**Background**

Dialysis and oncology day wards need an electric dialysis chair in which a patient sits or lies for up to five hours. Staff must adjust it without lifting the patient, reach either arm for the needles, and quickly lay down a patient who faints. We plan to build 600 a year.

**Goals**

- Carry patients of up to 180 kg.
- Seat surface no higher than 640 mm for boarding, rising by at least 230 mm.
- Backrest from 65 degrees above level to 10 below; leg rest from 70 degrees below level to 10 above.
- Backrest from fully upright to level within 40 s, also in a power cut.
- Armrests that stay beside the patient as the back reclines. Either arm can be supported turned out by 90 degrees or more, with 250 N on the far end.
- A foot support that adjusts over at least 140 mm and holds anywhere against 900 N.
- Room for four infusion bags of 1.5 kg, adjustable in height by at least 400 mm.

**Constraints**

- Laid flat, it fits a bay of 2,200 x 1,050 mm, arm supports turned in.
- Empty mass 100 kg or less, so that one nurse can push it. It must stand still during treatment.
- Empty, it must not tip under 900 N on the edge of the lowered foot support, or 500 N on the end of the raised leg rest's cushion.
- Gaps that close under power stay above 25 mm or below 8 mm.
- Wiped with disinfectant, splashed with saline (IPX4); IEC 60601-1; mains 110 to 240 V.
- Works cost €2,400; tooling paid back within two years.

The maker is a hospital furniture firm with upholstery, assembly, machining, sheet metal, joinery and welding shops. Its suppliers cover castings, extrusions, plastics by all common processes, coatings, springs, drives, electronics, glass and textiles.

---

**What the patient does to the chair**

1. **Loads.** I size for 200 kg, 2,000 N, a tenth above the brief. Lying down, the back takes at most 45% (900 N) and the leg rest 30% (600 N). The footboard gets 1,000 N along its rods and each arm pad 300 N on its tip.

**Raising the seat without tilting it**

2. **A parallelogram lift.** A lever and a guide link, both 335 mm between pivots, join the base to two posts under the seat. The seat stays level and drifts 39 mm fore and aft. A telescopic column would avoid the drift, but a patient on the seat's front edge loads it with 2,000 N x 0.234 m = 470 Nm. That means a special column, against the price aim. A scissor lift needs sliding feet in tracks, where saline and dirt collect.

3. **One size of actuator, three times.** Each gives 6,000 N over a 200 mm stroke and locks itself. One size in larger numbers serves the price.
   - Lift: at the top, 1 mm of stroke raises the seat 1.49 mm. Even lifting the patient and everything but the ballast needs (200 + 96) kg x 9.81 x 1.49 = 4,300 N.
   - Back: 900 N x 0.406 m = 365 Nm. Fully down, the lever is 114 mm: 3,200 N, which leaves 2,800 N for the backrest's own weight.
   - Leg rest: 600 N on the cushion's end, 0.446 m from the knee, gives 268 Nm. Fully up, the lever is 88 mm: 3,000 N. The footboard's push, taken at the board's middle, adds 1,100 N.

   Lift and leg rest use push-only versions: they come down by weight alone and stop on whatever is in the way.

**Keeping it on its wheels**

4. **Ballast before low mass.** The lowered footboard's edge lies 0.38 m ahead of the front wheels' contact. I estimate that the empty chair resists 478 Nm there, which allows 1,260 N. Of this, the solid rear cross member (150 x 60 x 530 mm, 37 kg) gives 367 N x 0.72 m = 263 Nm. Without it the chair tips at about 570 N. The alternative is to move the front castors some 70 mm forward, but their brake pedals would then swing into the lowered leg rest. The ballast must go once the chair has the feet asked for under the trade-offs: 133 - 37 = 96 kg leaves 4 kg for them, a plain cross tube and stronger castors; whether that is enough has to be added up. Without the ballast, 2,000 N on the seat's front edge, 0.13 m ahead of the wheels, makes 260 Nm against 478 - 263 = 215 Nm and would rock the chair, so the feet must stand on the floor whenever a patient is on it.

**Lying flat, arms and feet included**

5. **Backrest.** Its actuator lies in a hump of the back shell, because the other two fill the space under the seat. The hinge is placed so that, laid flat, the back cushion is level with the seat's and 45 mm from it.

6. **Arms that follow.** Backrest, arm rail, front link and seat form a four-bar linkage, which needs no drive. Arms fixed to the seat would stay up while the patient goes down. The upper pad turns on a post; a cross pin drops into slots at 0, 60 and 120 degrees. Swung out, 300 N x 0.422 m puts 127 Nm on the rail's rear pivot. A 16 mm shoulder sunk 20 mm into its boss sees 315 MPa. An M12 thread's 9.9 mm core would see over 1,300 MPa, more than a 12.9 screw bears.

7. **Footboard.** Two 17.7 mm rods slide in four bushes, and a lockable gas spring holds them anywhere until a lever is pressed. Clamp screws would need two hands and a strong grip. With 1,000 N on the board's middle, 125 mm above the rods, each rod takes 62.5 Nm: 115 MPa in S355. The spring is rated 2,000 N in pull. Its valve yields at 250 N inward, so a floor or a foot can push the board in.

8. **Drip pole.** A 14 mm tube slides in a 20 mm one, both stainless. A collar's cone closes a slit collet at any height, and a stop ring keeps 130 mm inside.

**A frame that can be covered**

9. **Steel sections.** Welded box tube needs jigs but no dies. The 40 x 60 x 3 mm pivot tube carries the twist of a reclined patient, 2,000 N x 0.462 m, half to each end: 462 Nm / (2 x 2,109 mm² x 3 mm) = 37 MPa.

10. **Bolted posts.** The posts stand up through the base cover. They are bolted to the seat frame, so that cover and shroud can be lowered over them first.

11. **Finger gaps.** The shroud hangs from the seat and dips into the base cover. Through the lift it keeps about 25 mm or more in front and behind, and 6.5 mm at the sides. In front, with the seat at the top, 269 - 244 = 25 mm leaves nothing for tolerance, so the cover's opening must be lengthened there.

12. **Formed covers.** The base cover measures 884 x 680 mm. An injection tool that size is hard to pay back on 1,200 chairs, so covers and shells are vacuum formed in ABS with about 3 degrees of draft or more. The shroud is bent from flat sheet.

13. **Power.** Mains ends in a double-insulated control box; only 24 V leaves it. A built-in battery drives every motion in a power cut.

**Making**

- Frame tubes: sawn, drilled in a jig, MIG welded, powder coated; vents where they are welded shut.
- Plates and lugs: laser cut from 6 and 8 mm steel, with pivots reamed or tapped.
- Bosses, sockets, collet and collar: sawn or turned from bar or tube, threads in welded bosses tapped after welding.
- Footboard: rods ground, welded to the plate, zinc plated together.
- Cushions: routed plywood, moulded foam (69 mm on the seat, 79 on the back, 61 on the leg rest), artificial leather stapled underneath.
- Pole grip: injection moulded.

**Bought**

Castors, actuators, control box with battery, handset, gas spring, PTFE-lined bushes, shoulder screws, thumbwheels and fasteners.

**Assembly**

1. Weld and coat the frames; press in the bushes; screw in the castors.
2. Pin on lift links, posts and lift actuator.
3. Fit the shroud's front wall, then lower on base cover and shroud.
4. Bolt on the seat frame with its control box; pin in the leg actuator.
5. Hinge on the leg frame with gas spring and footboard, then the back frame and its actuator.
6. Fit the arm linkages and run the leads.
7. Add shells, push handle, cushions and side covers, then arm pads, pole and handset.

**Check against the brief**

- 180 kg patient: missed at the front castors, which are overloaded when the patient sits on the seat's front edge; otherwise to be tested. The lift needs at most 4,300 N of 6,000.
- Seat height: met, 574 mm lowest, 260 mm travel.
- Backrest: met, 74 degrees above level to 12 below. Leg rest: met, 79 below to 12 above.
- Upright to level: met on mains, 173 mm of stroke at 5 mm/s = 35 s; on battery, to be tested.
- Arms: following the back met, by the linkage: from 65 degrees to level, the pads' tops sink at their posts from 177 to about 40 mm above the seat; turning out met, 120 degrees; 250 N to be tested.
- Footboard: travel met, 160 mm; holding 900 N to be tested.
- Pole: four hooks and 523 mm of travel, met; bag load to be tested.
- Flat size: met, 1,977 mm with the footboard out, 954 mm over the handset.
- Mass: missed, 133 kg.
- Standing still: to be tested; each castor has a brake.
- Tipping: to be tested; estimates are 1,260 N on the footboard's edge, with the seat low and the footboard in, and 740 N on the raised leg cushion's end. With the seat up and the footboard out, its edge lies 0.44 m ahead of the wheels; the force allowed there has yet to be worked out.
- Gaps: missed between the back and seat cushions, which close from 45 mm to about 1 mm as the back rises; missed between the lowered leg rest's shell and the hood over the lift pivots, about 19 mm; without margin in front of the shroud (point 11); missed if the leg rest comes down with the footboard left out, which then closes on the floor; elsewhere to be tested.
- IPX4 and IEC 60601-1: to be tested. Mains range: met, 100 to 240 V.
- Disinfectant: not shown; artificial leather, ABS, paint and the pillow's tapes must be tried with the wards' agents.
- Five hours in the chair: cushion pressure to be tested.
- Cost and tooling payback: not costed; both need suppliers' prices before release. Equal actuators, stock sections and formed covers serve them.

**Trade-offs, and what must change**

- A heavy patient's whole weight on footboard or leg rest still tips the chair. It needs two feet ahead of the front castors and beside the leg rest, just off the floor for pushing and let down on to it for parking. Their reach has to be worked out without the ballast, for 2,000 N on the raised leg cushion's end, and on the edge of the footboard when it is out and still flat enough to stand on. The model that follows has none of the changes named here and in points 4 and 11; all of them hold up its release.
- A 180 kg patient perched on the seat's front edge puts about 140 kg on each front castor, rated 125. Stronger ones are needed, chosen for a patient who sits towards one corner.
- A swung-out arm pad sinks an estimated 25 mm under 300 N. The wards have yet to say whether an arm with needles in it bears that; if not, the arm bar and rail must be stiffer.
- Left fully out, with the seat at its lowest, the footboard meets the floor when the leg rest is about 52 degrees below level. No interlock prevents this yet: switches must stop leg rest and seat on their way down before a board left out comes within 50 mm of the floor, the room that toes need.
- Pushed in by hand, the footboard's pad stops 11 mm from the leg cushion, foam against foam.
- The back cushion closes on the seat's under power, foam against foam, and can pinch a hand beside the hip. The gap must be covered or the hinge moved, so that no finger gets in; which of the two has to be worked out.
- With seat and leg rest fully down, the leg shell's corner comes within 217 - 199 = 18 to 19 mm of the hood over the lift pivots. The corner must be cut back by some 7 mm.
- The back has no mechanical emergency release. If its drive fails, a patient who faints stays upright, so its actuator must have a damped release by hand; whether the back shell's hump has room for one has to be checked.

design.py (build123d, millimetres) builds the pieces and their assembly, and ends with product, the parts list, where each made piece names the folder of its shop programs. Its other words: bodies: what moves as one, the first standing still; joins: how the copies of a body hold; joints: a tree, each at 0 in the pose drawn; stops: copies that meet at the end of a range; loops: pins that close a linkage; cables: drawn only; order: each copy with the way it comes from, and how far; show: about six seconds of the product at work; seat: steadied by a rider; carries: the load of its use; yearly: how many are made in a year; spec: the ratings, loads, sizes and flows of such a product; turn: leaves its place by turning. Part 1 of 3:

FILE: design.py
"""Electric dialysis chair: lift, backrest and leg rest each have an actuator; the arms follow the backrest."""
import re
from math import asin, cos, degrees, dist, radians, sin, tan

from build123d import *


# Points are (x, z); a third number rounds that corner. Side -1 is the patient's right.
SIDES = (-1, 1)
PLATE, THICK, SHEET, SHEET_BEND = 6, 8, 2, 3  # steel plate, usual and thick; bent sheet and its inner radius
TUBE_CORNER, VENT, WELD_PREP, WELD_PLAY = 1.5, 4, 2.5, 0.3  # outer radius, in walls; chamfer for welds that are dressed flush; play of a rod in its hole
BASE_TUBE, PIVOT_TUBE, LIFT_TUBE = (40, 60, 2), (40, 60, 3), (20, 40, 2)  # width, height, wall
SEAT_TUBE, WIDE_TUBE, SLIM_TUBE = (50, 30, 2.5), (50, 30, 2), (30, 30, 2)
DEPTH = SLIM_TUBE[1]  # of the seat, back and leg frames
WALL, DRAFT, BLEND = 3, 3, 6  # formed ABS
SKIN, BOARD, TUCK, REBATE = 1, 12, 17, 18  # artificial leather, plywood; how far a cover is folded under its board
PITCH = {4: 0.7, 5: 0.8, 6: 1, 8: 1.25, 10: 1.5, 12: 1.75, 22: 1.5}
THREAD_DEPTH = {6: 15, 8: 13, 10: 19, 12: 30}  # of blind threads
CLEAR, PILOT = {4: 4.4, 4.8: 5.5, 6: 6.6, 8: 9, 10: 10.5}, {4.2: 3.3, 4.8: 3.8}
TEE_HOLE, HEAD_HOLE, WASHER, RIVET_NUT = 8, 12, (18, 1.6, 6.4), (9, 1.5)  # all for M6; the rivet nut's hole and head
BUSH_SEAT, GUIDE_SEAT, ROD_SEAT, PIN_HOLE = 14, 18, 20, 10.2  # H7 for composite bushes of 12, 16 and 18 bore; actuator eyes
BUSH_TIGHT = 0.06  # wrapped bushes are sold this much over their seats
PIVOT_WASHER = (20, 2, 10.5)  # each shoulder screw seats on a hardened washer
# Between two plates on one pivot lie the washer, the bush's flange and 0.5 of float; 1.5 at the hinges, for the welded frames' widths
PIVOT_GAP, HINGE_GAP = 3.5, 4.5
SPACER, BOSS, BLOCK = (16, 35), (22, 58), (20, 35)  # diameter, length
# Where a screw crosses a box section, a sleeve carries its pull to the far wall: diameter, wall, length
POST_SLEEVE, BACK_SLEEVE, LEG_SLEEVE = (16, 3.5, 32), (16, 3.5, DEPTH - SLIM_TUBE[2] + SPACER[1]), (10, 1.5, DEPTH - SLIM_TUBE[2] + WALL)

# Castors and base
WHEEL_D, WHEEL_W, WHEEL_GAP, TRAIL, CASTOR_H, CASTOR_TURN = 100, 22, 22, 33, 125, 195
BASE_X, WHEELBASE, TRACK, BASE_LENGTH = -100, 810, 570, 855
BASE_Z = CASTOR_H + BASE_TUBE[1] / 2
DECK = BASE_Z + PIVOT_TUBE[1] / 2  # the top of both cross tubes
BASE_CROSS_X, PIVOT_TUBE_X, BASE_CROSS_LENGTH = -175, 305, TRACK - BASE_TUBE[0]
BALLAST, BALLAST_X = (150, 60), -445  # the rear cross member is solid, to outweigh 1000 N on the footboard's edge by a quarter
CASTOR_BOSS_D, CASTOR_BOSS_H, CASTOR_FLANGE, CASTOR_CORE = 22, BASE_TUBE[1] + 4, (28, 3), 10.2
BASE_TOP, BASE_RIM, BASE_NOTCH, BASE_WALL = 312, 78, 116, 2.8  # the wall is what the draw leaves of 5 mm sheet
SKIRT = [(-539, 60), (345, 60), (335, 256, 30), (245, 256, 45), (185, 154, 70), (-170, 154, 250), (-309, 247, 60), (-531, 222, 45)]
HUMP = [(-490, 130), (338, 130), (329, BASE_TOP, 30), (-208, BASE_TOP, 40), (-300, 245, 130), (-480, 224, 30)]
SKIRT_SIDE, HUMP_SIDE = (340, BASE_RIM, DRAFT, 14), (321, 154, 17, 22)  # half width, at this height, lean, edge radius
REAR_ARCH, FRONT_ARCH = (-414, -376), (210, 172)  # the skirt rises over the castors between these
# (x, y); a finger has 25 before and behind the shroud all through the lift, and less than 8 beside it
OPENING = [(-157, -194, 15), (269, -194, 15), (269, -162), (316, -162, 10), (316, 162, 10), (269, 162), (269, 194, 15), (-157, 194, 15)]
COVER_POSTS = [(x, s * 225) for x in (BASE_CROSS_X, PIVOT_TUBE_X - 10) for s in SIDES]  # (x, y)
COVER_POST = (12, BASE_TOP - BASE_WALL - DECK)

# Lift: a parallelogram, with the actuator slantwise in it
LIFT_PIVOTS, LIFT_LENGTH, LIFT_SLOPE = [(255, 270), (255, 180)], 335, 12
LIFT_TIPS = [(x - LIFT_LENGTH * cos(radians(LIFT_SLOPE)), z - LIFT_LENGTH * sin(radians(LIFT_SLOPE))) for x, z in LIFT_PIVOTS]
SHAFT, LIFT_ARM_Y, LIFT_ARM_END = (22, 280), 106, 20
POST_Y = SHAFT[1] / 2 + PIVOT_GAP + PLATE / 2
LIFT_FOOT, LIFT_HEAD = (194, 113), (-84, 400)  # the actuator's pins
HOOD_BEND, HOOD_LEGS, HOOD_SLOPE, HOOD_WIDTH = (286, 321), (28, 28), 40, 2 * POST_Y + PLATE  # it stays 25 clear of the lift arms all through the lift
HOOD_KNEE = HOOD_BEND[0] + SHEET_BEND * tan(radians(HOOD_SLOPE / 2))
RING, RING_PLAY = [(332, 115, 8), (332, 195, 8)], 0.8  # pivot plates and foot lugs go right round the pivot tube
PIVOT_PLATE = [(232, 160, 20), (275, 115, 12), *RING, (310, 225, 30), (310, HOOD_BEND[1] - (310 - HOOD_KNEE) * tan(radians(HOOD_SLOPE))),
               (HOOD_KNEE, HOOD_BEND[1], SHEET_BEND), (212, HOOD_BEND[1], 8), (212, 290, 10)]
FOOT_LUG = [(179, 98, 14), (215, 98, 20), (275, 115, 30), *RING, (277, 195, 8), (277, 168, 12), (179, 127, 14)]
POST = [(-98, 88, 20), (-47, 88, 20), (-47, 220, 100), (60, 395, 100), (185, 398, 15), (228, 490, 20), (228, 523, 5), (-18, 523, 5), (-18, 488, 5), (-98, 440, 30)]
POST_WINDOW = [(-45, 290, 10), (48, 440, 40), (175, 440, 12), (185, 470, 12), (5, 470, 30), (-45, 440, 20)]
POST_BOLTS, SHROUD_SCREWS = (5, 205), [(-70, 415), (160, 415)]
SHROUD_X, SHROUD_Z, SHROUD_BEND = (-123, 212), (84, 430), 12  # with the seat down, toes have 50 under it
SHROUD_MOUTH, SHROUD_NOTCH = HOOD_WIDTH + 8, (60, 50)  # the pivot plates guide its lips
SHROUD_Y = POST_Y + PLATE / 2 + SPACER[1] + WALL
FRONT_X, FRONT_Y, FRONT_SCREWS = (80, 150), POST_Y - PLATE / 2, [(92, 416), (122, 416)]  # a wall between the posts shuts the shroud's mouth
FRONT_SLOTS = [(-LIFT_ARM_Y, 32, 320), (0, 50, 245), (LIFT_ARM_Y, 32, 320)]  # (y, width, top), for the lift arms and the actuator
FRONT_NOTCH = (160, 30)  # for the leg rest's actuator

# Actuators: 24 V, 6000 N, eyes for 10 mm pins
STROKE, DEAD_LENGTH = 200, 170  # pin to pin, drawn in: stroke + dead length
EYE, EYE_SLOT, PUSH_ROD, MOTOR_OFFSET, GEARBOX = 28, 6.2, 25, 46, (18, 63)
FORK_Y = EYE / 2 + 0.5 + PLATE / 2
PIN_D, PIN_PLAY, PIN_HEAD, PIN_GROOVE, PIN_TIP = 10, 0.04, (16, 3), (8, 1.1), 3.5  # groove for a DIN 6799 8 clip
PIN_GRIP = 2 * FORK_Y + PLATE + 0.8

# Seat
SEAT_Z, SEAT_X, SEAT_PAD = 525, 158, (468, 580, 82, 50, 40)  # pads: length, width, height, corner and edge radius
FRAME_Z = SEAT_Z - DEPTH / 2
BACK_ORIGIN, LEG_ORIGIN, HINGE_Y = (-128, 507), (367, 550), 304  # the side covers hide these
HINGE_FACE = HINGE_Y + THICK / 2
SEAT_Y = HINGE_FACE + HINGE_GAP + PLATE / 2
SEAT_CROSS_X, SEAT_CROSS_LENGTH, SEAT_SCREW_Y = (-50, 260), 2 * SEAT_Y - PLATE, 215
SEAT_SCREWS = [(x + s * 8, y) for x, s in zip(SEAT_CROSS_X, (1, -1)) for y in (-SEAT_SCREW_Y, SEAT_SCREW_Y)]  # (x, y)
SEAT_RAIL_LENGTH, SEAT_RAIL_Y = SEAT_CROSS_X[1] - SEAT_CROSS_X[0] - SEAT_TUBE[0], POST_Y - PLATE / 2 - DEPTH / 2
SEAT_PLATE = [(-160, 452, 15), (378, 452, 15), (387, 571, 16), (330, 561, 20), (277, 561, 10), (275, SEAT_Z, 5), (-90, SEAT_Z, 10), (-113, 559, 20), (-156, 559, 18)]
SEAT_WINDOW = [(-12, 468, 12), (222, 468, 12), (222, 507, 12), (-12, 507, 12)]
BACK_ANCHOR, LEG_ANCHOR = (-213, 417), (-84, 455)  # actuator pins
DRIVE_LUG = [(-25, 495), (-75, 495), (-75, 522), (-104, 522, 5), (-122, 468, 20), (-172, 442, 30), (-226, 431, 3), (-226, 393, 3), (-166, 405, 30),
             (-100, 385, 14), (-69, 385, 14), (-69, 487, 3), (-25, 488)]
SIDE_COVER = [(-171, 525, 24), (-166, 453, 300), (-146, 388, 18), (382, 396, 25), (388, 573, 18), (323, 563, 14), (316, 531, 10), (275, 531, 100),
              (128, 545, 900), (-40, 521, 300)]
SIDE_RIM, SIDE_EDGE = SEAT_Y + PLATE / 2 + 0.5, 7
SIDE_FACE = SEAT_Y + PLATE / 2 + SPACER[1] + WALL
SIDE_SCREWS, SIDE_BLOCKS = [(348, 535), (328, 470)], [(-120, 470), (295, 470)]  # the lower screw is the pole's
CONTROL_BOX, CONTROL_EAR, CONTROL_AT = (240, 90, 95), 4, (sum(SEAT_CROSS_X) / 2, 260, SEAT_Z - DEPTH - RIVET_NUT[1])

# Backrest: x runs up it, z toward the patient
BACK_ANGLE, BACK_Z, BACK_X, BACK_PAD = 65, -19, 440, (842, 580, 92, 70, 36)
BACK_PIVOT = (34, 7)  # laid flat, the back is level with the seat and close to it
BACK_FRAME_Z, BACK_CROSS_LENGTH = BACK_Z - DEPTH / 2, 2 * HINGE_Y - THICK
BACK_CROSS_X, BACK_RAIL_LENGTH, RAIL_Y, RUNG_X = 95, 680, 170, (554, 765)
BACK_RAIL_X, RUNG_LENGTH = BACK_CROSS_X + WIDE_TUBE[0] / 2, 2 * RAIL_Y - DEPTH
BACK_SCREWS = [(x, s * RAIL_Y) for x in (200, 570) for s in SIDES]  # (x, y)
BACK_PLATE = [(194, -57, 3), (194, 2, 12), (14, 32, 20), (14, -39, 20), (40, -57, 30)]
PLUG_HOLE, ARM_PIVOT, BACK_EYE = 20, (175, -15), (504, -60)
BACK_LUG = [(529, -22), (529, -49), (579, -49), (569, -60, 10), (520, -76, 30), (489, -76, 14), (489, -45, 14), (517, -22)]
SHELL_RIM, SHELL_FLOOR = 1 - BACK_Z, DEPTH - BACK_Z + SPACER[1] + WALL  # the shells' profiles are (x, depth)
BACK_TRAY = [(12, 8), (835, 8), (831, 66, 22), (690, SHELL_FLOOR, 200), (67, SHELL_FLOOR, 22)]
BACK_HUMP, BACK_TUNNEL = [(59, 70), (522, 70), (513, 121, 25), (108, 145, 25)], [(62, 8), (128, 8), (125, 54, 8), (65, 54, 8)]
TRAY_SIDE, BACK_HUMP_SIDE, TUNNEL_SIDE, TUNNEL_END = (288, SHELL_RIM, 4, 16), (135, SHELL_FLOOR, 15, 20), (325, 0, DRAFT, 6), 298
ROD_SLOT = (132, 70)  # length and width
HANDLE_X, HANDLE_TUBE, HANDLE_BEND, HANDLE_OUT, HANDLE_UP = 638, (25, 2), 45, 87, 157
HANDLE_PLUG, HANDLE_HOLE, KEY_HOLE = (20.8, 24), 27, 16
PILLOW_X, PILLOW, STRAP_T, STRAP_W, STRAP_X = 660, (224, 400, 35, 50, 32), 2, 300, 540
HOOK_TAPE, LOOP_TAPE, TAPE_Y = (100, 50, 1.5), (275, 50, 1.5), 100  # the pillow sticks anywhere along 175 of its strap, and pulls off
BACK_SEAM, SEAM_GROOVE = [(768, BACK_Z), (811, BACK_Z + BACK_PAD[2])], (2, 0.4)  # round the top of the back cushion; width and depth

# Leg rest: x runs from the knee to the feet
# Cushion, cross tube and cranks stay 25 clear of the seat's front edge all through the swing
LEG_RECESS, RECESS_CORNERS = (13, 350, 430), (35, 10)  # depth, width at its floor and mouth; it keeps the plywood 25 from the footboard's plate
LEG_Z, LEG_X, LEG_PAD, LEG_PIVOT = -8, 258, (386, 560, 74, 45, 33, LEG_RECESS), (5, 2)
LEG_FRAME_Z, LEG_CROSS_X, LEG_CROSS_LENGTH, LEG_RAIL_LENGTH = LEG_Z - DEPTH / 2, 80, 2 * HINGE_Y - THICK, 282
LEG_RAIL_X, LEG_RAIL_Y = LEG_CROSS_X + DEPTH / 2, 145
END_PLATE_X = LEG_RAIL_X + LEG_RAIL_LENGTH + PLATE / 2
LEG_SCREWS = [(x, s * LEG_RAIL_Y) for x in (125, 325) for s in SIDES]  # (x, y)
LEG_PLATE = [(-19, 26, 22), (-19, -20, 18), (8, -20, 20), (34, -43, 8), (100, -43), (100, -3), (82, -3), (18, 26, 40)]
LEG_EYE = (99, -105)  # the actuator's pin
LEG_RIM, LEG_FLOOR, LEG_SHELL_X = 1 - LEG_Z, DEPTH - LEG_Z + WALL, 99
LEG_TRAY, LEG_TRAY_SIDE = [(60, 0), (437, 0), (435, LEG_FLOOR, 12), (66, LEG_FLOOR, 12)], (278, LEG_RIM, DRAFT, 9)
WEDGE, WEDGE_SIDE = [(70, 20), (219, 20), (165, 118, 20), (76, 121, 15)], (80, LEG_FLOOR, 6, 12)
POCKET, POCKET_SIDE = [(332, 20), (394, 20), (391, 63, 12), (335, 63, 12)], (60, LEG_FLOOR, 5, 9)
CRANK_SLOT, FINGER_X, FINGER_SLOT = (45, 50), 187, (34, 60)  # a finger reaches the release lever through the wedge's slope
# The footboard stands fully in, where toes have 50 under it with seat and leg rest down. The gas spring only ever pushes it out
FOOT_X, FOOT_Z, FOOT_PAD = 467, 102, (340, 200, 18, 30, 12)
FOOT_ROD_D, FOOT_ROD_Y, FOOT_TRAVEL, GUIDE_REACH = 17.7, 100, 160, 46  # 0.4 of play in the bushes takes up the welded pitch of rods and guides
FOOT_ROD = (FOOT_ROD_D, FOOT_X + THICK / 2 - WELD_PREP - LEG_RAIL_X)  # welded into the plate from both sides; it meets the cross tube before the gas spring bottoms
GUIDE_X = LEG_RAIL_X + FOOT_TRAVEL + PLATE
FOOT_TONGUE, FOOT_VENT, FOOT_VENTS, VENTS_UP = 250, (130, 22), (32, 9), 15  # the width that takes the rods; lightening slots, their pitch and number
GAS_STROKE, GAS_TUBE, GAS_HEAD = 165, (22, 231), (22, 20, 48)
GAS_JOINT, GAS_COLLAR, GAS_NECK = 30, (13, 4), 10  # a ball joint on the tube keeps side loads off the spring
GAS_LENGTH = GAS_TUBE[1] + GAS_STROKE + 5 + GAS_HEAD[2]
GAS_EYE, GAS_PIVOT, LEVER_REST, RELEASE = GAS_LENGTH - 8, (7, GAS_LENGTH - 22), 14, 20
GAS_X = FOOT_X - THICK / 2 - GAS_JOINT  # the tube's closed end
SPRING_EYE, SPRING_HOLE, EYE_WASHER = (GAS_X + FOOT_TRAVEL - GAS_EYE, LEG_FRAME_Z), 8.4, (21, 4, 8.4)
# The cranks cradle the cross tube, and reach forward to the gas spring's eye
CRANK = [(56, -26, 4), (64.4, -26), (64.4, -38), (LEG_RAIL_X, -38), (LEG_RAIL_X, -12), (SPRING_EYE[0] + 11, -12, 8), (SPRING_EYE[0] + 11, -34, 8), (101, -34, 8),
         (114, -85, 30), (114, -120, 12), (82, -120, 12), (56, -50, 10)]
END_BRIDGE, TUBE_SLOT = (70, 14), GAS_TUBE[0] + 4  # the end plate dips under the gas spring, into the shell's pocket: width and depth
SLIDE_SLOT_X, SLIDE_SLOTS = 420, [(-FOOT_ROD_Y, 22), (0, TUBE_SLOT), (FOOT_ROD_Y, 22)]  # start, and (y, width), through the shell's front wall

# Arms: x runs forward from the rail's rear pivot
ARM_SLOPE, ARM_Y, RAIL_Z, RAIL_X, RAIL_PAD, RAIL_FRONT = 2, 392, 27, 208, (468, 80, 44, 25, 20), (474, 15)  # the pad ends square, short of the link
LINK_SEAT = SEAT_Y + PLATE / 2 + BOSS[1]  # the links run outside the side covers, so that reclining shuts no gap on a finger
LUG_Y, LINK_Y = LINK_SEAT - THICK / 2, LINK_SEAT + PIVOT_GAP + PLATE / 2
ARM_BOSS, ARM_SHOULDER, REAR_LUG_IN = (28, 50), (16, 60), 4.5  # a swung-out pad twists the rail, so its rear pivot has two bushes
SHOULDER_IN, ARM_THREAD, ARM_CORE, BORE_LEAD = 20, 22, 10.2, 0.5  # the ISO 7379 shoulder sits this deep in an H7 bore of its boss, which takes that twist off the thread
ARM_SEAT = HINGE_FACE + ARM_BOSS[1]
REAR_LUG_Y = (ARM_SEAT + REAR_LUG_IN, ARM_SEAT - SHOULDER_IN + ARM_SHOULDER[1] - REAR_LUG_IN)
REAR_LUG = [(-16, RAIL_Z), (-16, -16, 15), (16, -16, 15), (16, RAIL_Z)]
FRONT_LUG = [(398, RAIL_Z), (398, RAIL_Z - 5), (445, 2, 40), (487, 2, 12), (487, RAIL_Z, 12)]
LINK_SLOPE, LINK_FOOT, LINK_MIDDLE, LINK_PAD, LINK_EYE, HEAD_ROOM = 66, (149, -22), (58, -7), (164, 44, 30, 21, 12), 13, (20, 10)
SOCKET_X, SOCKET_TOP, SOCKET, SOCKET_BORE, KNOB_DOWN = 35, 73, (30, 160), 20.5, 117
# A cross pin in the post drops into slots in the socket's top: lifted, the pad turns a step or comes out
SOCKET_HOLE, STOP_PIN, STOP_DOWN, STOP_SLOT, ARM_STEP, ARM_LIFT = 31, (6, 30), 6.5, (6.2, 10), 60, 12
KNOB_BOSS, KNOB_STUD, KNOB_IN = (16, 9), 12, SOCKET_BORE / 2 + 0.25
ARM_POST = (20, SOCKET[1] + THICK)
ARM_BAR, ARM_SLOT, ARM_SCREWS, ARM_SINK = (420, 60), (160, 175, 26), (60, 360), 13.5  # the slot's start, length and width
ARM_X, ARM_PAD = 198, (500, 140, 43, 35, 18)  # flat underneath, on its board
HOLDER_X, HOLDER_W, HOLDER_T, HOLDER_LEGS = 214, 30, 3, (44, 31)
HOLDER_Y, HOLDER_Z = ARM_BAR[1] / 2 + HOLDER_LEGS[0] + SHEET_BEND + HOLDER_T, HOLDER_T + SHEET_BEND + HOLDER_LEGS[1] - HOLDER_W / 2
HANDSET, HANDSET_TILT = (58, 20, 152), 8
CORD_D, CORD_COIL = 4, (9, 6)  # the coil's mean diameter and pitch
CORD_WAY = [(2, -479, 528), (-20, -450, 450), (-45, -410, 392), (-109, -338, 357), (-133, -308, 368), (-135, -301, 400)]
CORD_CROSSING = (120, 500)  # the cord runs through the posts' windows and over the leg rest's actuator
LEAD_D, LEAD_X, LEAD_SOCKETS = 6, -112, (440, 455, 470)  # two-core leads
MAINS_GLAND, GLAND = (-CONTROL_BOX[0] / 2, 30, -20), (7, 4, 22)  # the bend relief on the control box: radii and length
PLUG, PLUG_PINS, PLUG_AT = (35.3, 26.1, 13.7, 34), (4, 19, 18), (315, 440)  # Europlug, EN 50075: width, flats, thickness, length; pins
MAINS_WAY = [(LEAD_X, SEAT_Y - 8, 430), (-100, SIDE_FACE, 365), (-90, PLUG_AT[1], 150), (30, PLUG_AT[1], 30)]  # outside the base, with slack for the lift
CLIP_BAND, CLIP_REACH, CLIP_GRIP = (10, 1.2), 8, 2.6  # P-clips: width and thickness; from the cable's side to the screw; both legs
SEAT_CLIP, LUG_CLIP, BACK_CLIP_Y = (-88, 468), (-155, 428), -38  # their screws

# Drip pole
POLE_X, POLE_FOOT, POLE_SOCKET, POLE_FLOOR, POLE_KNOB = 361, 435, (30, 100), 10, 62
POLE_BOSS, POLE_HOLE = (16, SPACER[1] + WALL + 1), 17  # the bracket bears on bosses that pass through the side cover
POLE_SEAT = SEAT_Y + PLATE / 2 + POLE_BOSS[1]
POLE_Y = POLE_SEAT + PLATE + POLE_SOCKET[0] / 2
POLE_PLATE = [(340, 425, 6), (374, 425, 6), (374, 548, 6), (335, 548, 6), (314, 468, 12)]
OUTER_TUBE, INNER_TUBE, POLE_TOP = (20, 2, 853), (14, 1.5, 730), 1451  # diameter, wall, length

STOP_RING, POLE_OVERLAP = (15.5, 15, 14.05), 130  # the ring meets the collet with this much of the inner tube still in the outer
POLE_JOINT = POLE_FOOT + OUTER_TUBE[2]
COLLET_THREAD, COLLET_SLIT = 22, (2.5, 13)
COLLET_OUT = [(12.5, -14), (12.5, 2), (9.9, 2), (9.9, 5), (11, 5), (11, 12), (10, 13), (9.6, 13), (9.6, 21), (8.3, 28)]  # (radius, z)
COLLET_IN = [(10.05, -14), (10.05, 0), (7.2, 0), (7.2, 18), (6.98, 19), (6.98, 28)]
COLLAR_OUT = [(13.5, -17), (15.5, -14), (15.5, 28), (13.5, 30)]
COLLAR_IN = [(12.75, -17), (12.75, 4), (11, 4), (11, 14.5), (10.25, 14.5), (10.25, 17.5), (7.93, 30)]
POLE_PLUG = [(7.75, -8), (7.75, 0), (5.45, 0), (5.45, 11), (5, 12)]
GRIP_Z, GRIP_LENGTH, GRIP_BORE, GRIP_FLANGE, GRIP_WAIST, GRIP_BELLY = 1066, 102, 19.4, 28, 24, 27
HUB = [(0, 8), (22, 8, 6), (22, -21), (10, -21), (10, -45)]  # (radius, z)

HUB_IN = [(7.05, -45), (7.05, 0), (6.5, 0), (0, 3.9)]
HOOK_WIRE, HOOK_DOWN, HOOK_START, HOOK_REACH, HOOK_BEND, HOOK_TURN = 4.5, 9, 8, 65, 7, 35
HOOK_LOOP, HOOK_WRAP, HOOK_PITCH = 14, 300, 5.5
HOOK_THREAD = (5, 15)  # rolled

UP, DOWN = (Align.CENTER, Align.CENTER, Align.MIN), (Align.CENTER, Align.CENTER, Align.MAX)


# ---- Shapes that several pieces share

def outline(points):
    with BuildSketch() as sketch:
        Polygon(*[p[:2] for p in points], align=None)
        for x, z, *radius in points:
            if radius:
                fillet(sketch.vertices().sort_by_distance((x, z, 0))[0], *radius)
    return sketch.sketch


def plate(shape, *holes, thickness=PLATE):
    """An upright steel plate; a hole is (diameter, points)."""
    with BuildPart() as part:
        with BuildSketch(Plane.XZ):
            add(outline(shape) if isinstance(shape, list) else shape)
            for d, points in holes:
                with Locations(points):
                    Circle(d / 2, mode=Mode.SUBTRACT)
        extrude(amount=thickness / 2, both=True)
    return part.part


def strip(length, height, *holes):
    with BuildSketch() as sketch:
        RectangleRounded(length, height, 2)
    return plate(sketch.sketch, *holes)


def bent(legs, angle, width, thickness=SHEET, radius=SHEET_BEND):
    """Sheet with one bend, which starts at the origin and turns down."""
    with BuildPart() as part:
        with BuildSketch(Plane.XZ):
            with BuildLine():
                flat = Line((-legs[0], thickness / 2), (0, thickness / 2))
                arc = JernArc(flat @ 1, flat % 1, radius + thickness / 2, -angle)
                PolarLine(arc @ 1, legs[1], -angle)
            trace(line_width=thickness)
        extrude(amount=width / 2, both=True)
    return part.part


def box_tube(section, length, through=(), under=()):
    """Along x, about its middle. Holes are (diameter, x, y): through both walls, or the lower only."""
    with BuildPart() as tube:
        with BuildSketch(Plane.YZ):
            RectangleRounded(*section[:2], TUBE_CORNER * section[2])
            offset(amount=-section[2], mode=Mode.SUBTRACT)
        extrude(amount=length / 2, both=True)
        for holes, align in ((through, Align.CENTER), (under, DOWN)):
            for d, x, y in holes:
                with Locations((x, y)):
                    Cylinder(d / 2, 2 * section[1], align=align, mode=Mode.SUBTRACT)
    return tube.part


def turned(points):
    """A profile of (radius, z), revolved."""
    with BuildPart() as part:
        with BuildSketch(Plane.XZ):
            add(outline(points))
        revolve(axis=Axis.Z)
    return part.part


def rod(d, length, bore=0):
    return turned([(bore / 2, 0), (d / 2, 0), (d / 2, length), (bore / 2, length)])


def round_tube(d, wall, length):
    return rod(d, length, d - 2 * wall)


def tapped(d, length, thread, both=False):
    """A rod with a blind thread in its top end, or in both."""
    core, depth = round(thread - PITCH[thread], 1) / 2, THREAD_DEPTH[thread]
    floor = depth + 3 * PITCH[thread]
    hole = turned([(0, 0), (thread / 2, 0), (thread / 2, depth), (core, depth), (core, floor), (0, floor)])
    with BuildPart() as part:
        Cylinder(d / 2, length, align=UP)
        with Locations([Pos(0, 0, length) * Rot(180, 0, 0), Pos()][:1 + both]):
            add(hole, mode=Mode.SUBTRACT)
    return part.part


def lump(profile, side, inset):
    """One swelling of a formed cover: a side profile between leaning flanks, with round edges."""
    half, at, lean, edge = side
    with BuildPart() as part:
        with BuildSketch(Plane.XZ):
            add(outline(profile))
            if inset:
                offset(amount=-inset)
        extrude(amount=2 * half, both=True)
        for s in SIDES:
            normal = Vector(0, s * cos(radians(lean)), sin(radians(lean)))
            split(bisect_by=Plane(Vector(0, s * half, at) - normal * inset, z_dir=normal), keep=Keep.BOTTOM)
        flanks = [f for f in part.faces() if abs(f.normal_at().Y) > 0.8]
        fillet([e for f in flanks for e in f.edges().sort_by(Axis.Z)[1:]], edge - inset)
    return part.part


def formed(lumps, inset):
    """The outside of a cover, or with an inset its inside."""
    with BuildPart() as part:
        add(lump(*lumps[0], inset))
        floor = part.part.bounding_box().min.Z
        for profile, side in lumps[1:]:
            add(lump(profile, side, inset))
            fillet([edge for edge in part.edges(Select.NEW) if edge.center().Z > floor + WALL], BLEND + inset)
    return part.part


def plan(size, inset=0):
    """A pad's outline; a sixth size is a recess in its front end."""
    x, y, corner = size[0] / 2, size[1] / 2, size[3]
    half = [(-x, y, corner), (x, y, corner)]
    for depth, floor, mouth in size[5:]:
        half += [(x, mouth / 2, RECESS_CORNERS[0]), (x - depth, floor / 2, RECESS_CORNERS[1])]
    with BuildSketch() as sketch:
        add(outline([(a, -b, radius) for a, b, radius in half] + half[::-1]))
        if inset:
            offset(amount=-inset)
    return sketch.sketch


def pad(size, inset=0, floor=0):
    with BuildPart() as part:
        with BuildSketch(Plane.XY.offset(floor)):
            add(plan(size, inset))
        extrude(amount=size[2] - inset - floor)
        fillet(part.edges().group_by(Axis.Z)[-1], size[4] - inset)
    return part.part


def pierced(solid, d, points):
    with BuildPart() as part:
        add(solid)
        with Locations(points):
            Hole(d / 2)
    return part.part


def leather(size, tuck=SKIN):
    with BuildPart() as part:
        add(pad(size))
        add(pad(size, SKIN, SKIN), mode=Mode.SUBTRACT)
        with BuildSketch():
            add(plan(size, tuck))
        extrude(amount=SKIN, mode=Mode.SUBTRACT)
    return part.part


def board(size, points):
    """Plywood, with a rebate round its underside for the cover's folded edge."""
    with BuildPart() as part:
        for inset, floor in ((REBATE, 0), (SKIN, SKIN)):
            with BuildSketch(Plane.XY.offset(floor)):
                add(plan(size, inset))
            extrude(amount=BOARD - floor)
        with Locations(points):
            Hole(TEE_HOLE / 2)
    return part.part


def about(points, x):
    return [(p - x, y) for p, y in points]


# ---- Base

BASE_LUMPS = [(SKIRT, SKIRT_SIDE), (HUMP, HUMP_SIDE)]


def make_base_rail():
    return box_tube(BASE_TUBE, BASE_LENGTH, [(CASTOR_BOSS_D, s * WHEELBASE / 2, 0) for s in SIDES])


def make_base_cross_tube():
    return box_tube(SLIM_TUBE, BASE_CROSS_LENGTH, under=[(VENT, 0, 0)])


def make_pivot_tube():
    return box_tube(PIVOT_TUBE, BASE_CROSS_LENGTH, under=[(VENT, 0, 0)])


def make_ballast_bar():
    with BuildPart() as bar:
        Box(BASE_CROSS_LENGTH, *BALLAST)
    return bar.part


def make_castor_boss():  # tapped for the castor's M12 stem
    r, (flange, rim) = CASTOR_BOSS_D / 2 - 0.1, CASTOR_FLANGE
    core, end = CASTOR_CORE / 2, THREAD_DEPTH[12] - rim
    return turned([(6, -rim), (flange / 2, -rim), (flange / 2, 0), (r, 0), (r, CASTOR_BOSS_H - 1), (r - 1, CASTOR_BOSS_H), (core, CASTOR_BOSS_H), (core, end), (6, end)])


def ringed(shape):
    """A plate that is slid over the pivot tube, and bears on its top and rear."""
    width, height, wall = PIVOT_TUBE
    with BuildSketch() as sketch:
        add(outline(shape))
        with Locations((PIVOT_TUBE_X - width / 2, DECK)):
            RectangleRounded(width + RING_PLAY, height + RING_PLAY, wall, align=(Align.MIN, Align.MAX), mode=Mode.SUBTRACT)
    return sketch.sketch


def make_pivot_plate():
    return plate(ringed(PIVOT_PLATE), (BUSH_SEAT, LIFT_PIVOTS))


def make_pivot_hood():
    return bent(HOOD_LEGS, HOOD_SLOPE, HOOD_WIDTH)


def make_foot_lug():
    return plate(ringed(FOOT_LUG), (PIN_HOLE, [LIFT_FOOT]))


def make_cover_post():
    return tapped(*COVER_POST, 6)


def make_base_cover():
    with BuildPart() as cover:
        add(formed(BASE_LUMPS, 0))
        add(formed(BASE_LUMPS, BASE_WALL), mode=Mode.SUBTRACT)
        with BuildSketch(Plane.XZ):  # the rim, with an arch over each pair of castors
            Polygon((-600, 0), (600, 0), (600, BASE_NOTCH), (FRONT_ARCH[0], BASE_NOTCH), (FRONT_ARCH[1], BASE_RIM),
                    (REAR_ARCH[1], BASE_RIM), (REAR_ARCH[0], BASE_NOTCH), (-600, BASE_NOTCH), align=None)
        extrude(amount=TRACK, both=True, mode=Mode.SUBTRACT)
        with BuildSketch(Plane.XY.offset(BASE_TOP)):
            add(outline(OPENING))
            with Locations(COVER_POSTS):
                Circle(CLEAR[6] / 2)
        extrude(amount=-20, mode=Mode.SUBTRACT)
    return cover.part


# ---- Lift

def make_lift_arm():
    with BuildPart() as arm:
        add(box_tube(LIFT_TUBE, LIFT_LENGTH + 2 * LIFT_ARM_END))
        with Locations([Location((s * LIFT_LENGTH / 2, 0, 0), (90, 0, 0)) for s in SIDES]):
            Hole(SHAFT[0] / 2)
    return arm.part


def make_lift_shaft():
    return tapped(*SHAFT, 10, both=True)


def make_post():  # tapped M6 for the shroud's front
    return plate(outline(POST) - outline(POST_WINDOW), (BUSH_SEAT, LIFT_TIPS), (CLEAR[8], [(x, FRAME_Z) for x in POST_BOLTS]), (6, FRONT_SCREWS))


def make_spacer():
    return tapped(*SPACER, 6)


def make_shroud():
    (x0, x1), (z0, z1) = SHROUD_X, SHROUD_Z
    with BuildPart() as shroud:
        with BuildSketch(Plane.XY.offset(z0)):
            with Locations(((x0 + x1) / 2, 0)):
                RectangleRounded(x1 - x0, 2 * SHROUD_Y, SHROUD_BEND + WALL)
            offset(amount=-WALL, mode=Mode.SUBTRACT)
            with Locations((x1, 0)):  # the lift arms come in at the front
                Rectangle(4 * WALL, SHROUD_MOUTH, mode=Mode.SUBTRACT)
        extrude(amount=z1 - z0)
        with Locations((x0, 0, z1)):
            Box(4 * WALL, *SHROUD_NOTCH, align=DOWN, mode=Mode.SUBTRACT)
        with Locations([Location((x, 0, z), (90, 0, 0)) for x, z in SHROUD_SCREWS]):
            Hole(CLEAR[6] / 2)
    return shroud.part


def front_slots():
    with BuildSketch() as slots:
        for y, width, top in FRONT_SLOTS:
            with Locations((y, top)):
                RectangleRounded(width, top, 8, align=(Align.CENTER, Align.MAX))
        with Locations((0, SHROUD_Z[1])):
            RectangleRounded(FRONT_NOTCH[0], 2 * FRONT_NOTCH[1], 8)
    return slots.sketch


def make_shroud_front():
    (x0, x1), (z0, z1) = FRONT_X, SHROUD_Z
    with BuildPart() as front:
        with BuildSketch(Plane.XY.offset(z0)):
            with Locations((x0, 0)):
                RectangleRounded(2 * (x1 - x0), 2 * FRONT_Y, SHROUD_BEND + WALL)
            offset(amount=-WALL, mode=Mode.SUBTRACT)
            split(bisect_by=Plane.YZ.offset(x0))
        extrude(amount=z1 - z0)
        with BuildSketch(Plane.YZ.offset(x1)):
            add(front_slots())
        extrude(amount=-WALL, mode=Mode.SUBTRACT)
        with Locations([Location((x, 0, z), (90, 0, 0)) for x, z in FRONT_SCREWS]):
            Hole(CLEAR[6] / 2)
    return front.part


def make_actuator_pin():
    r, groove, end = (PIN_D - PIN_PLAY) / 2, PIN_GRIP + PIN_GROOVE[1], PIN_GRIP + PIN_GROOVE[1] + PIN_TIP
    head, high = PIN_HEAD[0] / 2, PIN_HEAD[1]
    return turned([(0, -high), (head, -high), (head, 0), (r, 0), (r, PIN_GRIP), (PIN_GROOVE[0] / 2, PIN_GRIP), (PIN_GROOVE[0] / 2, groove),
                   (r, groove), (r, end - 1), (r - 1, end), (0, end)])


# ---- Seat

SEAT_TUBE_HOLES = [(y, SEAT_CROSS_X[0] - x) for x, y in SEAT_SCREWS[:2]]


def make_seat_plate():  # tapped M4 for a cable clip
    return plate(outline(SEAT_PLATE) - outline(SEAT_WINDOW), (BUSH_SEAT, [BACK_HINGE, KNEE]), (CLEAR[4.8], SIDE_BLOCKS), (4, [SEAT_CLIP]))


def make_seat_cross_tube():
    return box_tube(SEAT_TUBE, SEAT_CROSS_LENGTH, [(CLEAR[6], *p) for p in SEAT_TUBE_HOLES],
                    [*[(HEAD_HOLE, *p) for p in SEAT_TUBE_HOLES], *[(RIVET_NUT[0], s * CONTROL_AT[1], 0) for s in SIDES]])


def make_seat_rail():
    return box_tube(SLIM_TUBE, SEAT_RAIL_LENGTH, *[[(d, x - sum(SEAT_CROSS_X) / 2, 0) for x in POST_BOLTS] for d in (CLEAR[8], POST_SLEEVE[0])])


def make_post_sleeve():
    return round_tube(*POST_SLEEVE)


def make_drive_lug():  # tapped M4 for a cable clip
    return plate(DRIVE_LUG, (PIN_HOLE, [LIFT_HEAD, BACK_ANCHOR, LEG_ANCHOR]), (4, [LUG_CLIP]))


def make_pivot_boss():
    return tapped(*BOSS, 10)


def side_form(inset):
    """Lies on its rim, z = 0, and runs on below it."""
    with BuildPart() as part:
        with BuildSketch(Plane.XY.offset(-5)):
            add(outline(SIDE_COVER))
            if inset:
                offset(amount=-inset)
        extrude(amount=SIDE_FACE - SIDE_RIM + 5 - inset, taper=DRAFT)
        fillet(part.faces().sort_by(Axis.Z)[-1].edges(), SIDE_EDGE - inset)
    return part.part


def side_cover(d, holes):
    with BuildPart() as cover:
        add(side_form(0))
        add(side_form(WALL), mode=Mode.SUBTRACT)
        split(bisect_by=Plane.XY)
        with Locations(holes):
            Hole(d / 2)
    return cover.part


def make_right_side_cover():
    return side_cover(CLEAR[6], SIDE_SCREWS[:1])


def make_left_side_cover():
    return side_cover(POLE_HOLE, SIDE_SCREWS).mirror(Plane.XZ)


def make_cover_block():
    return rod(*BLOCK, PILOT[4.8])


# ---- Backrest

BACK_LUMPS = [(BACK_TRAY, TRAY_SIDE), (BACK_HUMP, BACK_HUMP_SIDE), (BACK_TUNNEL, TUNNEL_SIDE)]
BACK_RAIL_MIDDLE = BACK_RAIL_X + BACK_RAIL_LENGTH / 2


def make_back_plate():  # tapped M10 at the hinge
    return plate(BACK_PLATE, (10, [BACK_PIVOT]), (PLUG_HOLE, [(BACK_CROSS_X, BACK_FRAME_Z)]), thickness=THICK)


def make_arm_boss():  # tapped M12 under the shoulder's bore
    (d, length), bore, core = ARM_BOSS, ARM_SHOULDER[0] / 2, ARM_CORE / 2
    floor = length - SHOULDER_IN
    return turned([(core, 0), (d / 2, 0), (d / 2, length), (bore + BORE_LEAD, length), (bore, length - BORE_LEAD), (bore, floor),
                   (6, floor), (6, floor - ARM_THREAD), (core, floor - ARM_THREAD)])


def make_back_cross_tube():
    return box_tube(WIDE_TUBE, BACK_CROSS_LENGTH, under=[(PILOT[4.2], BACK_CLIP_Y, 0)])


def make_back_rail():
    screws, sleeves = ([(d, x - BACK_RAIL_MIDDLE, 0) for x, _ in BACK_SCREWS[::2]] for d in (CLEAR[6], BACK_SLEEVE[0]))
    with BuildPart() as rail:
        add(box_tube(SLIM_TUBE, BACK_RAIL_LENGTH, [*screws, (CLEAR[8], HANDLE_X - BACK_RAIL_MIDDLE, 0)], sleeves))
        with Locations((HANDLE_X - BACK_RAIL_MIDDLE, 0)):  # lets the handle screw's head in
            Cylinder(KEY_HOLE / 2, DEPTH, align=UP, mode=Mode.SUBTRACT)
    return rail.part


def make_back_rung():
    return box_tube(WIDE_TUBE, RUNG_LENGTH, under=[(VENT, RUNG_LENGTH / 4, 0)])


def make_back_lug():
    return plate(BACK_LUG, (PIN_HOLE, [BACK_EYE]))


def make_shell_spacer():
    return round_tube(*BACK_SLEEVE)

def make_back_shell():
    with BuildPart() as shell:
        add(formed(BACK_LUMPS, 0))
        add(formed(BACK_LUMPS, WALL), mode=Mode.SUBTRACT)
        with Locations((0, 0, SHELL_RIM)):
            Box(2000, 2 * TUNNEL_END, 200, align=UP, mode=Mode.INTERSECT)
        with BuildSketch():
            RectangleRounded(2 * ROD_SLOT[0], ROD_SLOT[1], 8)
            with Locations([(HANDLE_X, s * RAIL_Y) for s in SIDES]):
                Circle(HANDLE_HOLE / 2)
            with Locations(BACK_SCREWS):
                Circle(CLEAR[6] / 2)
        extrude(amount=200, mode=Mode.SUBTRACT)
    return shell.part


def make_handle():
    with BuildPart() as handle:
        with BuildLine():
            FilletPolyline((0, -RAIL_Y, 0), (0, -RAIL_Y, HANDLE_OUT), (HANDLE_UP, -RAIL_Y, HANDLE_OUT),
                           (HANDLE_UP, RAIL_Y, HANDLE_OUT), (0, RAIL_Y, HANDLE_OUT), (0, RAIL_Y, 0), radius=HANDLE_BEND)
        with BuildSketch(Plane((0, -RAIL_Y, 0))):
            Circle(HANDLE_TUBE[0] / 2)
            Circle(HANDLE_TUBE[0] / 2 - HANDLE_TUBE[1], mode=Mode.SUBTRACT)
        sweep()
    return handle.part


def make_handle_plug():  # tapped M8
    r, length = HANDLE_PLUG[0] / 2, HANDLE_PLUG[1]
    return turned([(4, 0), (r - WELD_PREP, 0), (r, WELD_PREP), (r, length), (4, length)])

# ---- Leg rest and footboard

LEG_LUMPS = [(LEG_TRAY, LEG_TRAY_SIDE), (WEDGE, WEDGE_SIDE), (POCKET, POCKET_SIDE)]
LEG_RAIL_MIDDLE, ROD_HOLES = LEG_RAIL_X + LEG_RAIL_LENGTH / 2, [(s * FOOT_ROD_Y, 0) for s in SIDES]
GUIDE_Y = LEG_RAIL_Y - DEPTH / 2 - GUIDE_REACH / 2


def make_leg_plate():  # tapped M10 at the knee
    return plate(LEG_PLATE, (10, [LEG_PIVOT]), thickness=THICK)


def make_leg_cross_tube():
    return box_tube(SLIM_TUBE, LEG_CROSS_LENGTH, under=[(VENT, LEG_CROSS_LENGTH / 3, 0)])


def make_leg_rail():
    return box_tube(SLIM_TUBE, LEG_RAIL_LENGTH, *[[(d, x - LEG_RAIL_MIDDLE, 0) for x, _ in LEG_SCREWS[::2]] for d in (CLEAR[6], CLEAR[10])])


def make_leg_sleeve():
    return round_tube(*LEG_SLEEVE)


def make_end_plate():
    with BuildSketch() as shape:
        RectangleRounded(2 * LEG_RAIL_Y + DEPTH, DEPTH, 2)
        RectangleRounded(END_BRIDGE[0], DEPTH / 2 + END_BRIDGE[1], 8, align=(Align.CENTER, Align.MAX))
        with Locations((0, DEPTH / 2)):
            SlotCenterToCenter(DEPTH, TUBE_SLOT, rotation=90, mode=Mode.SUBTRACT)
    return plate(shape.sketch, (ROD_SEAT, ROD_HOLES))


def make_guide_lug():
    return strip(GUIDE_REACH, DEPTH, (ROD_SEAT, [(FOOT_ROD_Y - GUIDE_Y, 0)]))


def make_crank():
    return plate(CRANK, (PIN_HOLE, [LEG_EYE]), (SPRING_HOLE, [SPRING_EYE]))


def leg_openings():
    with BuildSketch() as openings:
        with Locations((LEG_SHELL_X, 0)):
            RectangleRounded(2 * CRANK_SLOT[0], CRANK_SLOT[1], 10)
        with Locations((FINGER_X, 0)):
            RectangleRounded(*FINGER_SLOT, 10)
        for y, width in SLIDE_SLOTS:
            with Locations((SLIDE_SLOT_X, y)):
                RectangleRounded(FOOT_X - SLIDE_SLOT_X, width, 10, align=(Align.MIN, Align.CENTER))
    return openings.sketch


def make_leg_shell():
    with BuildPart() as shell:
        add(formed(LEG_LUMPS, 0))
        add(formed(LEG_LUMPS, WALL), mode=Mode.SUBTRACT)
        split(bisect_by=Plane.XY.offset(LEG_RIM))
        split(bisect_by=Plane.YZ.offset(LEG_SHELL_X))
        with BuildSketch():
            add(leg_openings())
            with Locations(LEG_SCREWS):
                Circle(CLEAR[10] / 2)
        extrude(amount=200, mode=Mode.SUBTRACT)
    return shell.part


def make_foot_rod():
    return rod(*FOOT_ROD)


def make_foot_plate():  # tapped M8 for the gas spring
    drop = LEG_FRAME_Z - FOOT_Z
    with BuildSketch() as shape:
        add(plan(FOOT_PAD, SKIN))
        with Locations((0, drop - DEPTH / 2)):
            RectangleRounded(FOOT_TONGUE, -drop, 10, align=(Align.CENTER, Align.MIN))
        with Locations((0, VENTS_UP)), GridLocations(FOOT_VENTS[0], 0, FOOT_VENTS[1], 1):
            SlotOverall(*FOOT_VENT, rotation=90, mode=Mode.SUBTRACT)
    return plate(shape.sketch, (FOOT_ROD_D + WELD_PLAY, [(y, drop) for y, _ in ROD_HOLES]), (8, [(0, drop)]), thickness=THICK)


# ---- Arms

RAIL_HOLE = [(SOCKET_X - RAIL_X, 0)]


def make_rail_plate():
    with BuildPart() as part:
        extrude(plan(RAIL_PAD, SKIN), PLATE)
        with Locations(RAIL_HOLE):
            Hole((SOCKET[0] + WELD_PLAY) / 2)
    return part.part


def make_rear_lug():
    return plate(REAR_LUG, (GUIDE_SEAT, [(0, 0)]))


def make_front_lug():  # tapped M10
    return plate(FRONT_LUG, (10, [RAIL_FRONT]), thickness=THICK)


def make_arm_socket():
    with BuildPart() as socket:
        add(rod(*SOCKET, SOCKET_BORE))
        with Locations((0, 0, SOCKET[1])), PolarLocations(0, 180 // ARM_STEP, angular_range=180):
            Box(STOP_SLOT[0], 2 * SOCKET[0], STOP_SLOT[1], align=DOWN, mode=Mode.SUBTRACT)
        with Locations(Location((0, 0, SOCKET[1] - KNOB_DOWN), (0, 90, 0))):
            Cylinder(KNOB_BOSS[0] / 2, SOCKET[0], align=UP, mode=Mode.SUBTRACT)
    return socket.part


def make_knob_boss():  # tapped M8
    return rod(*KNOB_BOSS, 8)


def make_link():
    with BuildSketch() as shape:
        with Locations(LINK_MIDDLE):
            RectangleRounded(*LINK_PAD[:2], LINK_PAD[3])
        SlotCenterPoint((2 * LINK_MIDDLE[0], LINK_MIDDLE[1]), LINK_FOOT, 2 * LINK_EYE)
    return plate(shape.sketch, (BUSH_SEAT, [(0, 0), LINK_FOOT]))


def make_arm_post():
    with BuildPart() as post:
        Cylinder(ARM_POST[0] / 2, ARM_POST[1], align=UP)
        with Locations(Location((0, 0, SOCKET[1] - STOP_DOWN), (90, 0, 0))):
            Hole(STOP_PIN[0] / 2 - 0.01)
    return post.part


def make_arm_bar():
    with BuildPart() as bar:
        with BuildSketch():
            with Locations((-ARM_BAR[1] / 2, 0)):
                SlotOverall(*ARM_BAR, align=(Align.MIN, Align.CENTER))
            with Locations((ARM_SLOT[0], 0)):
                SlotOverall(*ARM_SLOT[1:], align=(Align.MIN, Align.CENTER), mode=Mode.SUBTRACT)
        extrude(amount=THICK)
        with Locations((0, 0, THICK)):  # the post is welded into this from above, and dressed flush
            CounterSinkHole(ARM_POST[0] / 2, (ARM_POST[0] + THICK) / 2, counter_sink_angle=90)
        with Locations([Location((x, 0, 0), (180, 0, 0)) for x in ARM_SCREWS]):
            CounterSinkHole(CLEAR[6] / 2, ARM_SINK / 2, counter_sink_angle=90)
    return bar.part


def make_handset_holder():
    face, top = SHEET_BEND + HOLDER_T, -SHEET_BEND - HOLDER_LEGS[1] + HOLDER_W / 2
    with BuildPart() as holder:
        add(bent(HOLDER_LEGS, 90, HOLDER_W, HOLDER_T))
        with BuildSketch(Plane.YZ.offset(face)):  # a round tongue, on which the handset's hook hangs
            with Locations((0, top)):
                Rectangle(HOLDER_W, HOLDER_W, align=(Align.CENTER, Align.MAX))
                Circle(HOLDER_W / 2, mode=Mode.SUBTRACT)
        extrude(amount=-HOLDER_T, mode=Mode.SUBTRACT)
    return holder.part


# ---- Upholstery: board, foam and cover share one origin

def make_seat_board():
    return board(SEAT_PAD, about(SEAT_SCREWS, SEAT_X))


def make_back_board():
    return board(BACK_PAD, about(BACK_SCREWS, BACK_X))


def make_leg_board():
    return board(LEG_PAD, about(LEG_SCREWS, LEG_X))


def make_arm_board():
    return board(ARM_PAD, [(x - ARM_X, 0) for x in ARM_SCREWS])


def make_seat_foam():
    return pad(SEAT_PAD, SKIN, BOARD)


def make_back_foam():
    return pad(BACK_PAD, SKIN, BOARD)


def make_leg_foam():
    return pad(LEG_PAD, SKIN, BOARD)


def make_arm_foam():
    return pad(ARM_PAD, SKIN, BOARD)


def make_rail_foam():
    return pierced(pad(RAIL_PAD, SKIN, PLATE), SOCKET_HOLE, RAIL_HOLE)


def head_room(extra=0):
    """A pocket in the link's foam that takes the pivot screw's head on either side of the chair."""
    with BuildPart() as room:
        with BuildSketch():
            SlotCenterPoint((-LINK_MIDDLE[0], 0), (-LINK_MIDDLE[0], LINK_MIDDLE[1]), HEAD_ROOM[0] + 2 * extra)
        extrude(amount=HEAD_ROOM[1] + extra)
    return room.part


def make_link_foam():
    with BuildPart() as foam:
        add(pad(LINK_PAD, SKIN))
        add(head_room(), mode=Mode.SUBTRACT)
    return foam.part


def make_foot_foam():
    return pad(FOOT_PAD, SKIN, THICK / 2)


def make_pillow_foam():
    with BuildPart() as foam:
        add(pad(PILLOW, SKIN))
        mirror(about=Plane.XY)
    return foam.part


def make_seat_leather():
    return leather(SEAT_PAD, TUCK)


def make_back_leather():
    (x0, z0), (x1, z1) = BACK_SEAM
    with BuildPart() as seam:
        add(pad(BACK_PAD))
        add(pad(BACK_PAD, SEAM_GROOVE[1]), mode=Mode.SUBTRACT)
        with Locations(Plane((x0 - BACK_X, 0, 0), x_dir=(0, 1, 0), z_dir=(x1 - x0, 0, z1 - z0))):
            Box(2 * BACK_PAD[1], SEAM_GROOVE[0], BACK_PAD[1], mode=Mode.INTERSECT)
    return leather(BACK_PAD, TUCK) - seam.part


def make_leg_leather():
    return leather(LEG_PAD, TUCK)


def make_arm_leather():
    return leather(ARM_PAD, TUCK)


def make_rail_leather():
    return pierced(leather(RAIL_PAD), SOCKET_HOLE, RAIL_HOLE)


def make_link_leather():
    return leather(LINK_PAD)


def make_foot_leather():  # two halves meet in a seam, which is left open for the plate's tongue
    with BuildPart() as part:
        add(leather(FOOT_PAD))
        with Locations((0, -FOOT_PAD[1] / 2)):
            Box(FOOT_TONGUE, 4 * SKIN, THICK, mode=Mode.SUBTRACT)
    return part.part


def make_pillow_leather():
    return leather(PILLOW)


BACK_TOP, BACK_FACE = BACK_X + BACK_PAD[0] / 2, BACK_Z + BACK_PAD[2]
STRAP_LEGS = (BACK_TOP - BACK_PAD[4] - STRAP_X, BACK_PAD[2] - BACK_PAD[4])


def make_pillow_strap():
    return bent(STRAP_LEGS, 90, STRAP_W, STRAP_T, BACK_PAD[4])


# ---- Drip pole

def make_pole_boss():
    return tapped(*POLE_BOSS, 8)


def make_pole_plate():
    return plate(POLE_PLATE, (CLEAR[8], SIDE_SCREWS))


def make_pole_socket():
    with BuildPart() as socket:
        Cylinder(POLE_SOCKET[0] / 2, POLE_SOCKET[1], align=UP)
        with Locations((0, 0, POLE_SOCKET[1])):
            Hole(SOCKET_BORE / 2, POLE_SOCKET[1] - POLE_FLOOR)
        with Locations(Location((0, 0, POLE_KNOB), (0, 90, 0))):
            Cylinder(KNOB_BOSS[0] / 2, POLE_SOCKET[0], align=UP, mode=Mode.SUBTRACT)
    return socket.part


def make_outer_tube():
    return round_tube(*OUTER_TUBE)


def make_inner_tube():
    return round_tube(*INNER_TUBE)


def make_collet():
    with BuildPart() as collet:
        add(turned(COLLET_OUT + COLLET_IN[::-1]))
        with Locations((0, 0, COLLET_OUT[-1][1])), PolarLocations(0, 2, angular_range=180):
            Box(COLLET_THREAD, *COLLET_SLIT, align=DOWN, mode=Mode.SUBTRACT)
    return collet.part


def make_collar():  # knurled
    return turned(COLLAR_OUT + COLLAR_IN[::-1])


def make_pole_plug():
    return turned([(0, POLE_PLUG[0][1]), *POLE_PLUG, (0, POLE_PLUG[-1][1])])


def make_stop_ring():
    return rod(*STOP_RING)


def make_grip():
    bore, flange, waist, end = GRIP_BORE / 2, GRIP_FLANGE / 2, GRIP_WAIST / 2, GRIP_LENGTH / 2
    with BuildPart() as grip:
        with BuildSketch(Plane.XZ):
            with BuildLine():
                Polyline((waist, end - 8), (flange, end - 5), (flange, end), (bore, end), (bore, -end), (flange, -end), (flange, 5 - end), (waist, 8 - end))
                ThreePointArc((waist, 8 - end), (GRIP_BELLY / 2, 0), (waist, end - 8))
            make_face()
        revolve(axis=Axis.Z)
    return grip.part


def make_hook_hub():  # tapped M5 for the hooks
    with BuildPart() as hub:
        add(turned(HUB + HUB_IN))
        with PolarLocations(0, 2, angular_range=180), Locations(Location((0, 0, -HOOK_DOWN), (0, 90, 0))):
            Hole(HOOK_THREAD[0] / 2)
    return hub.part
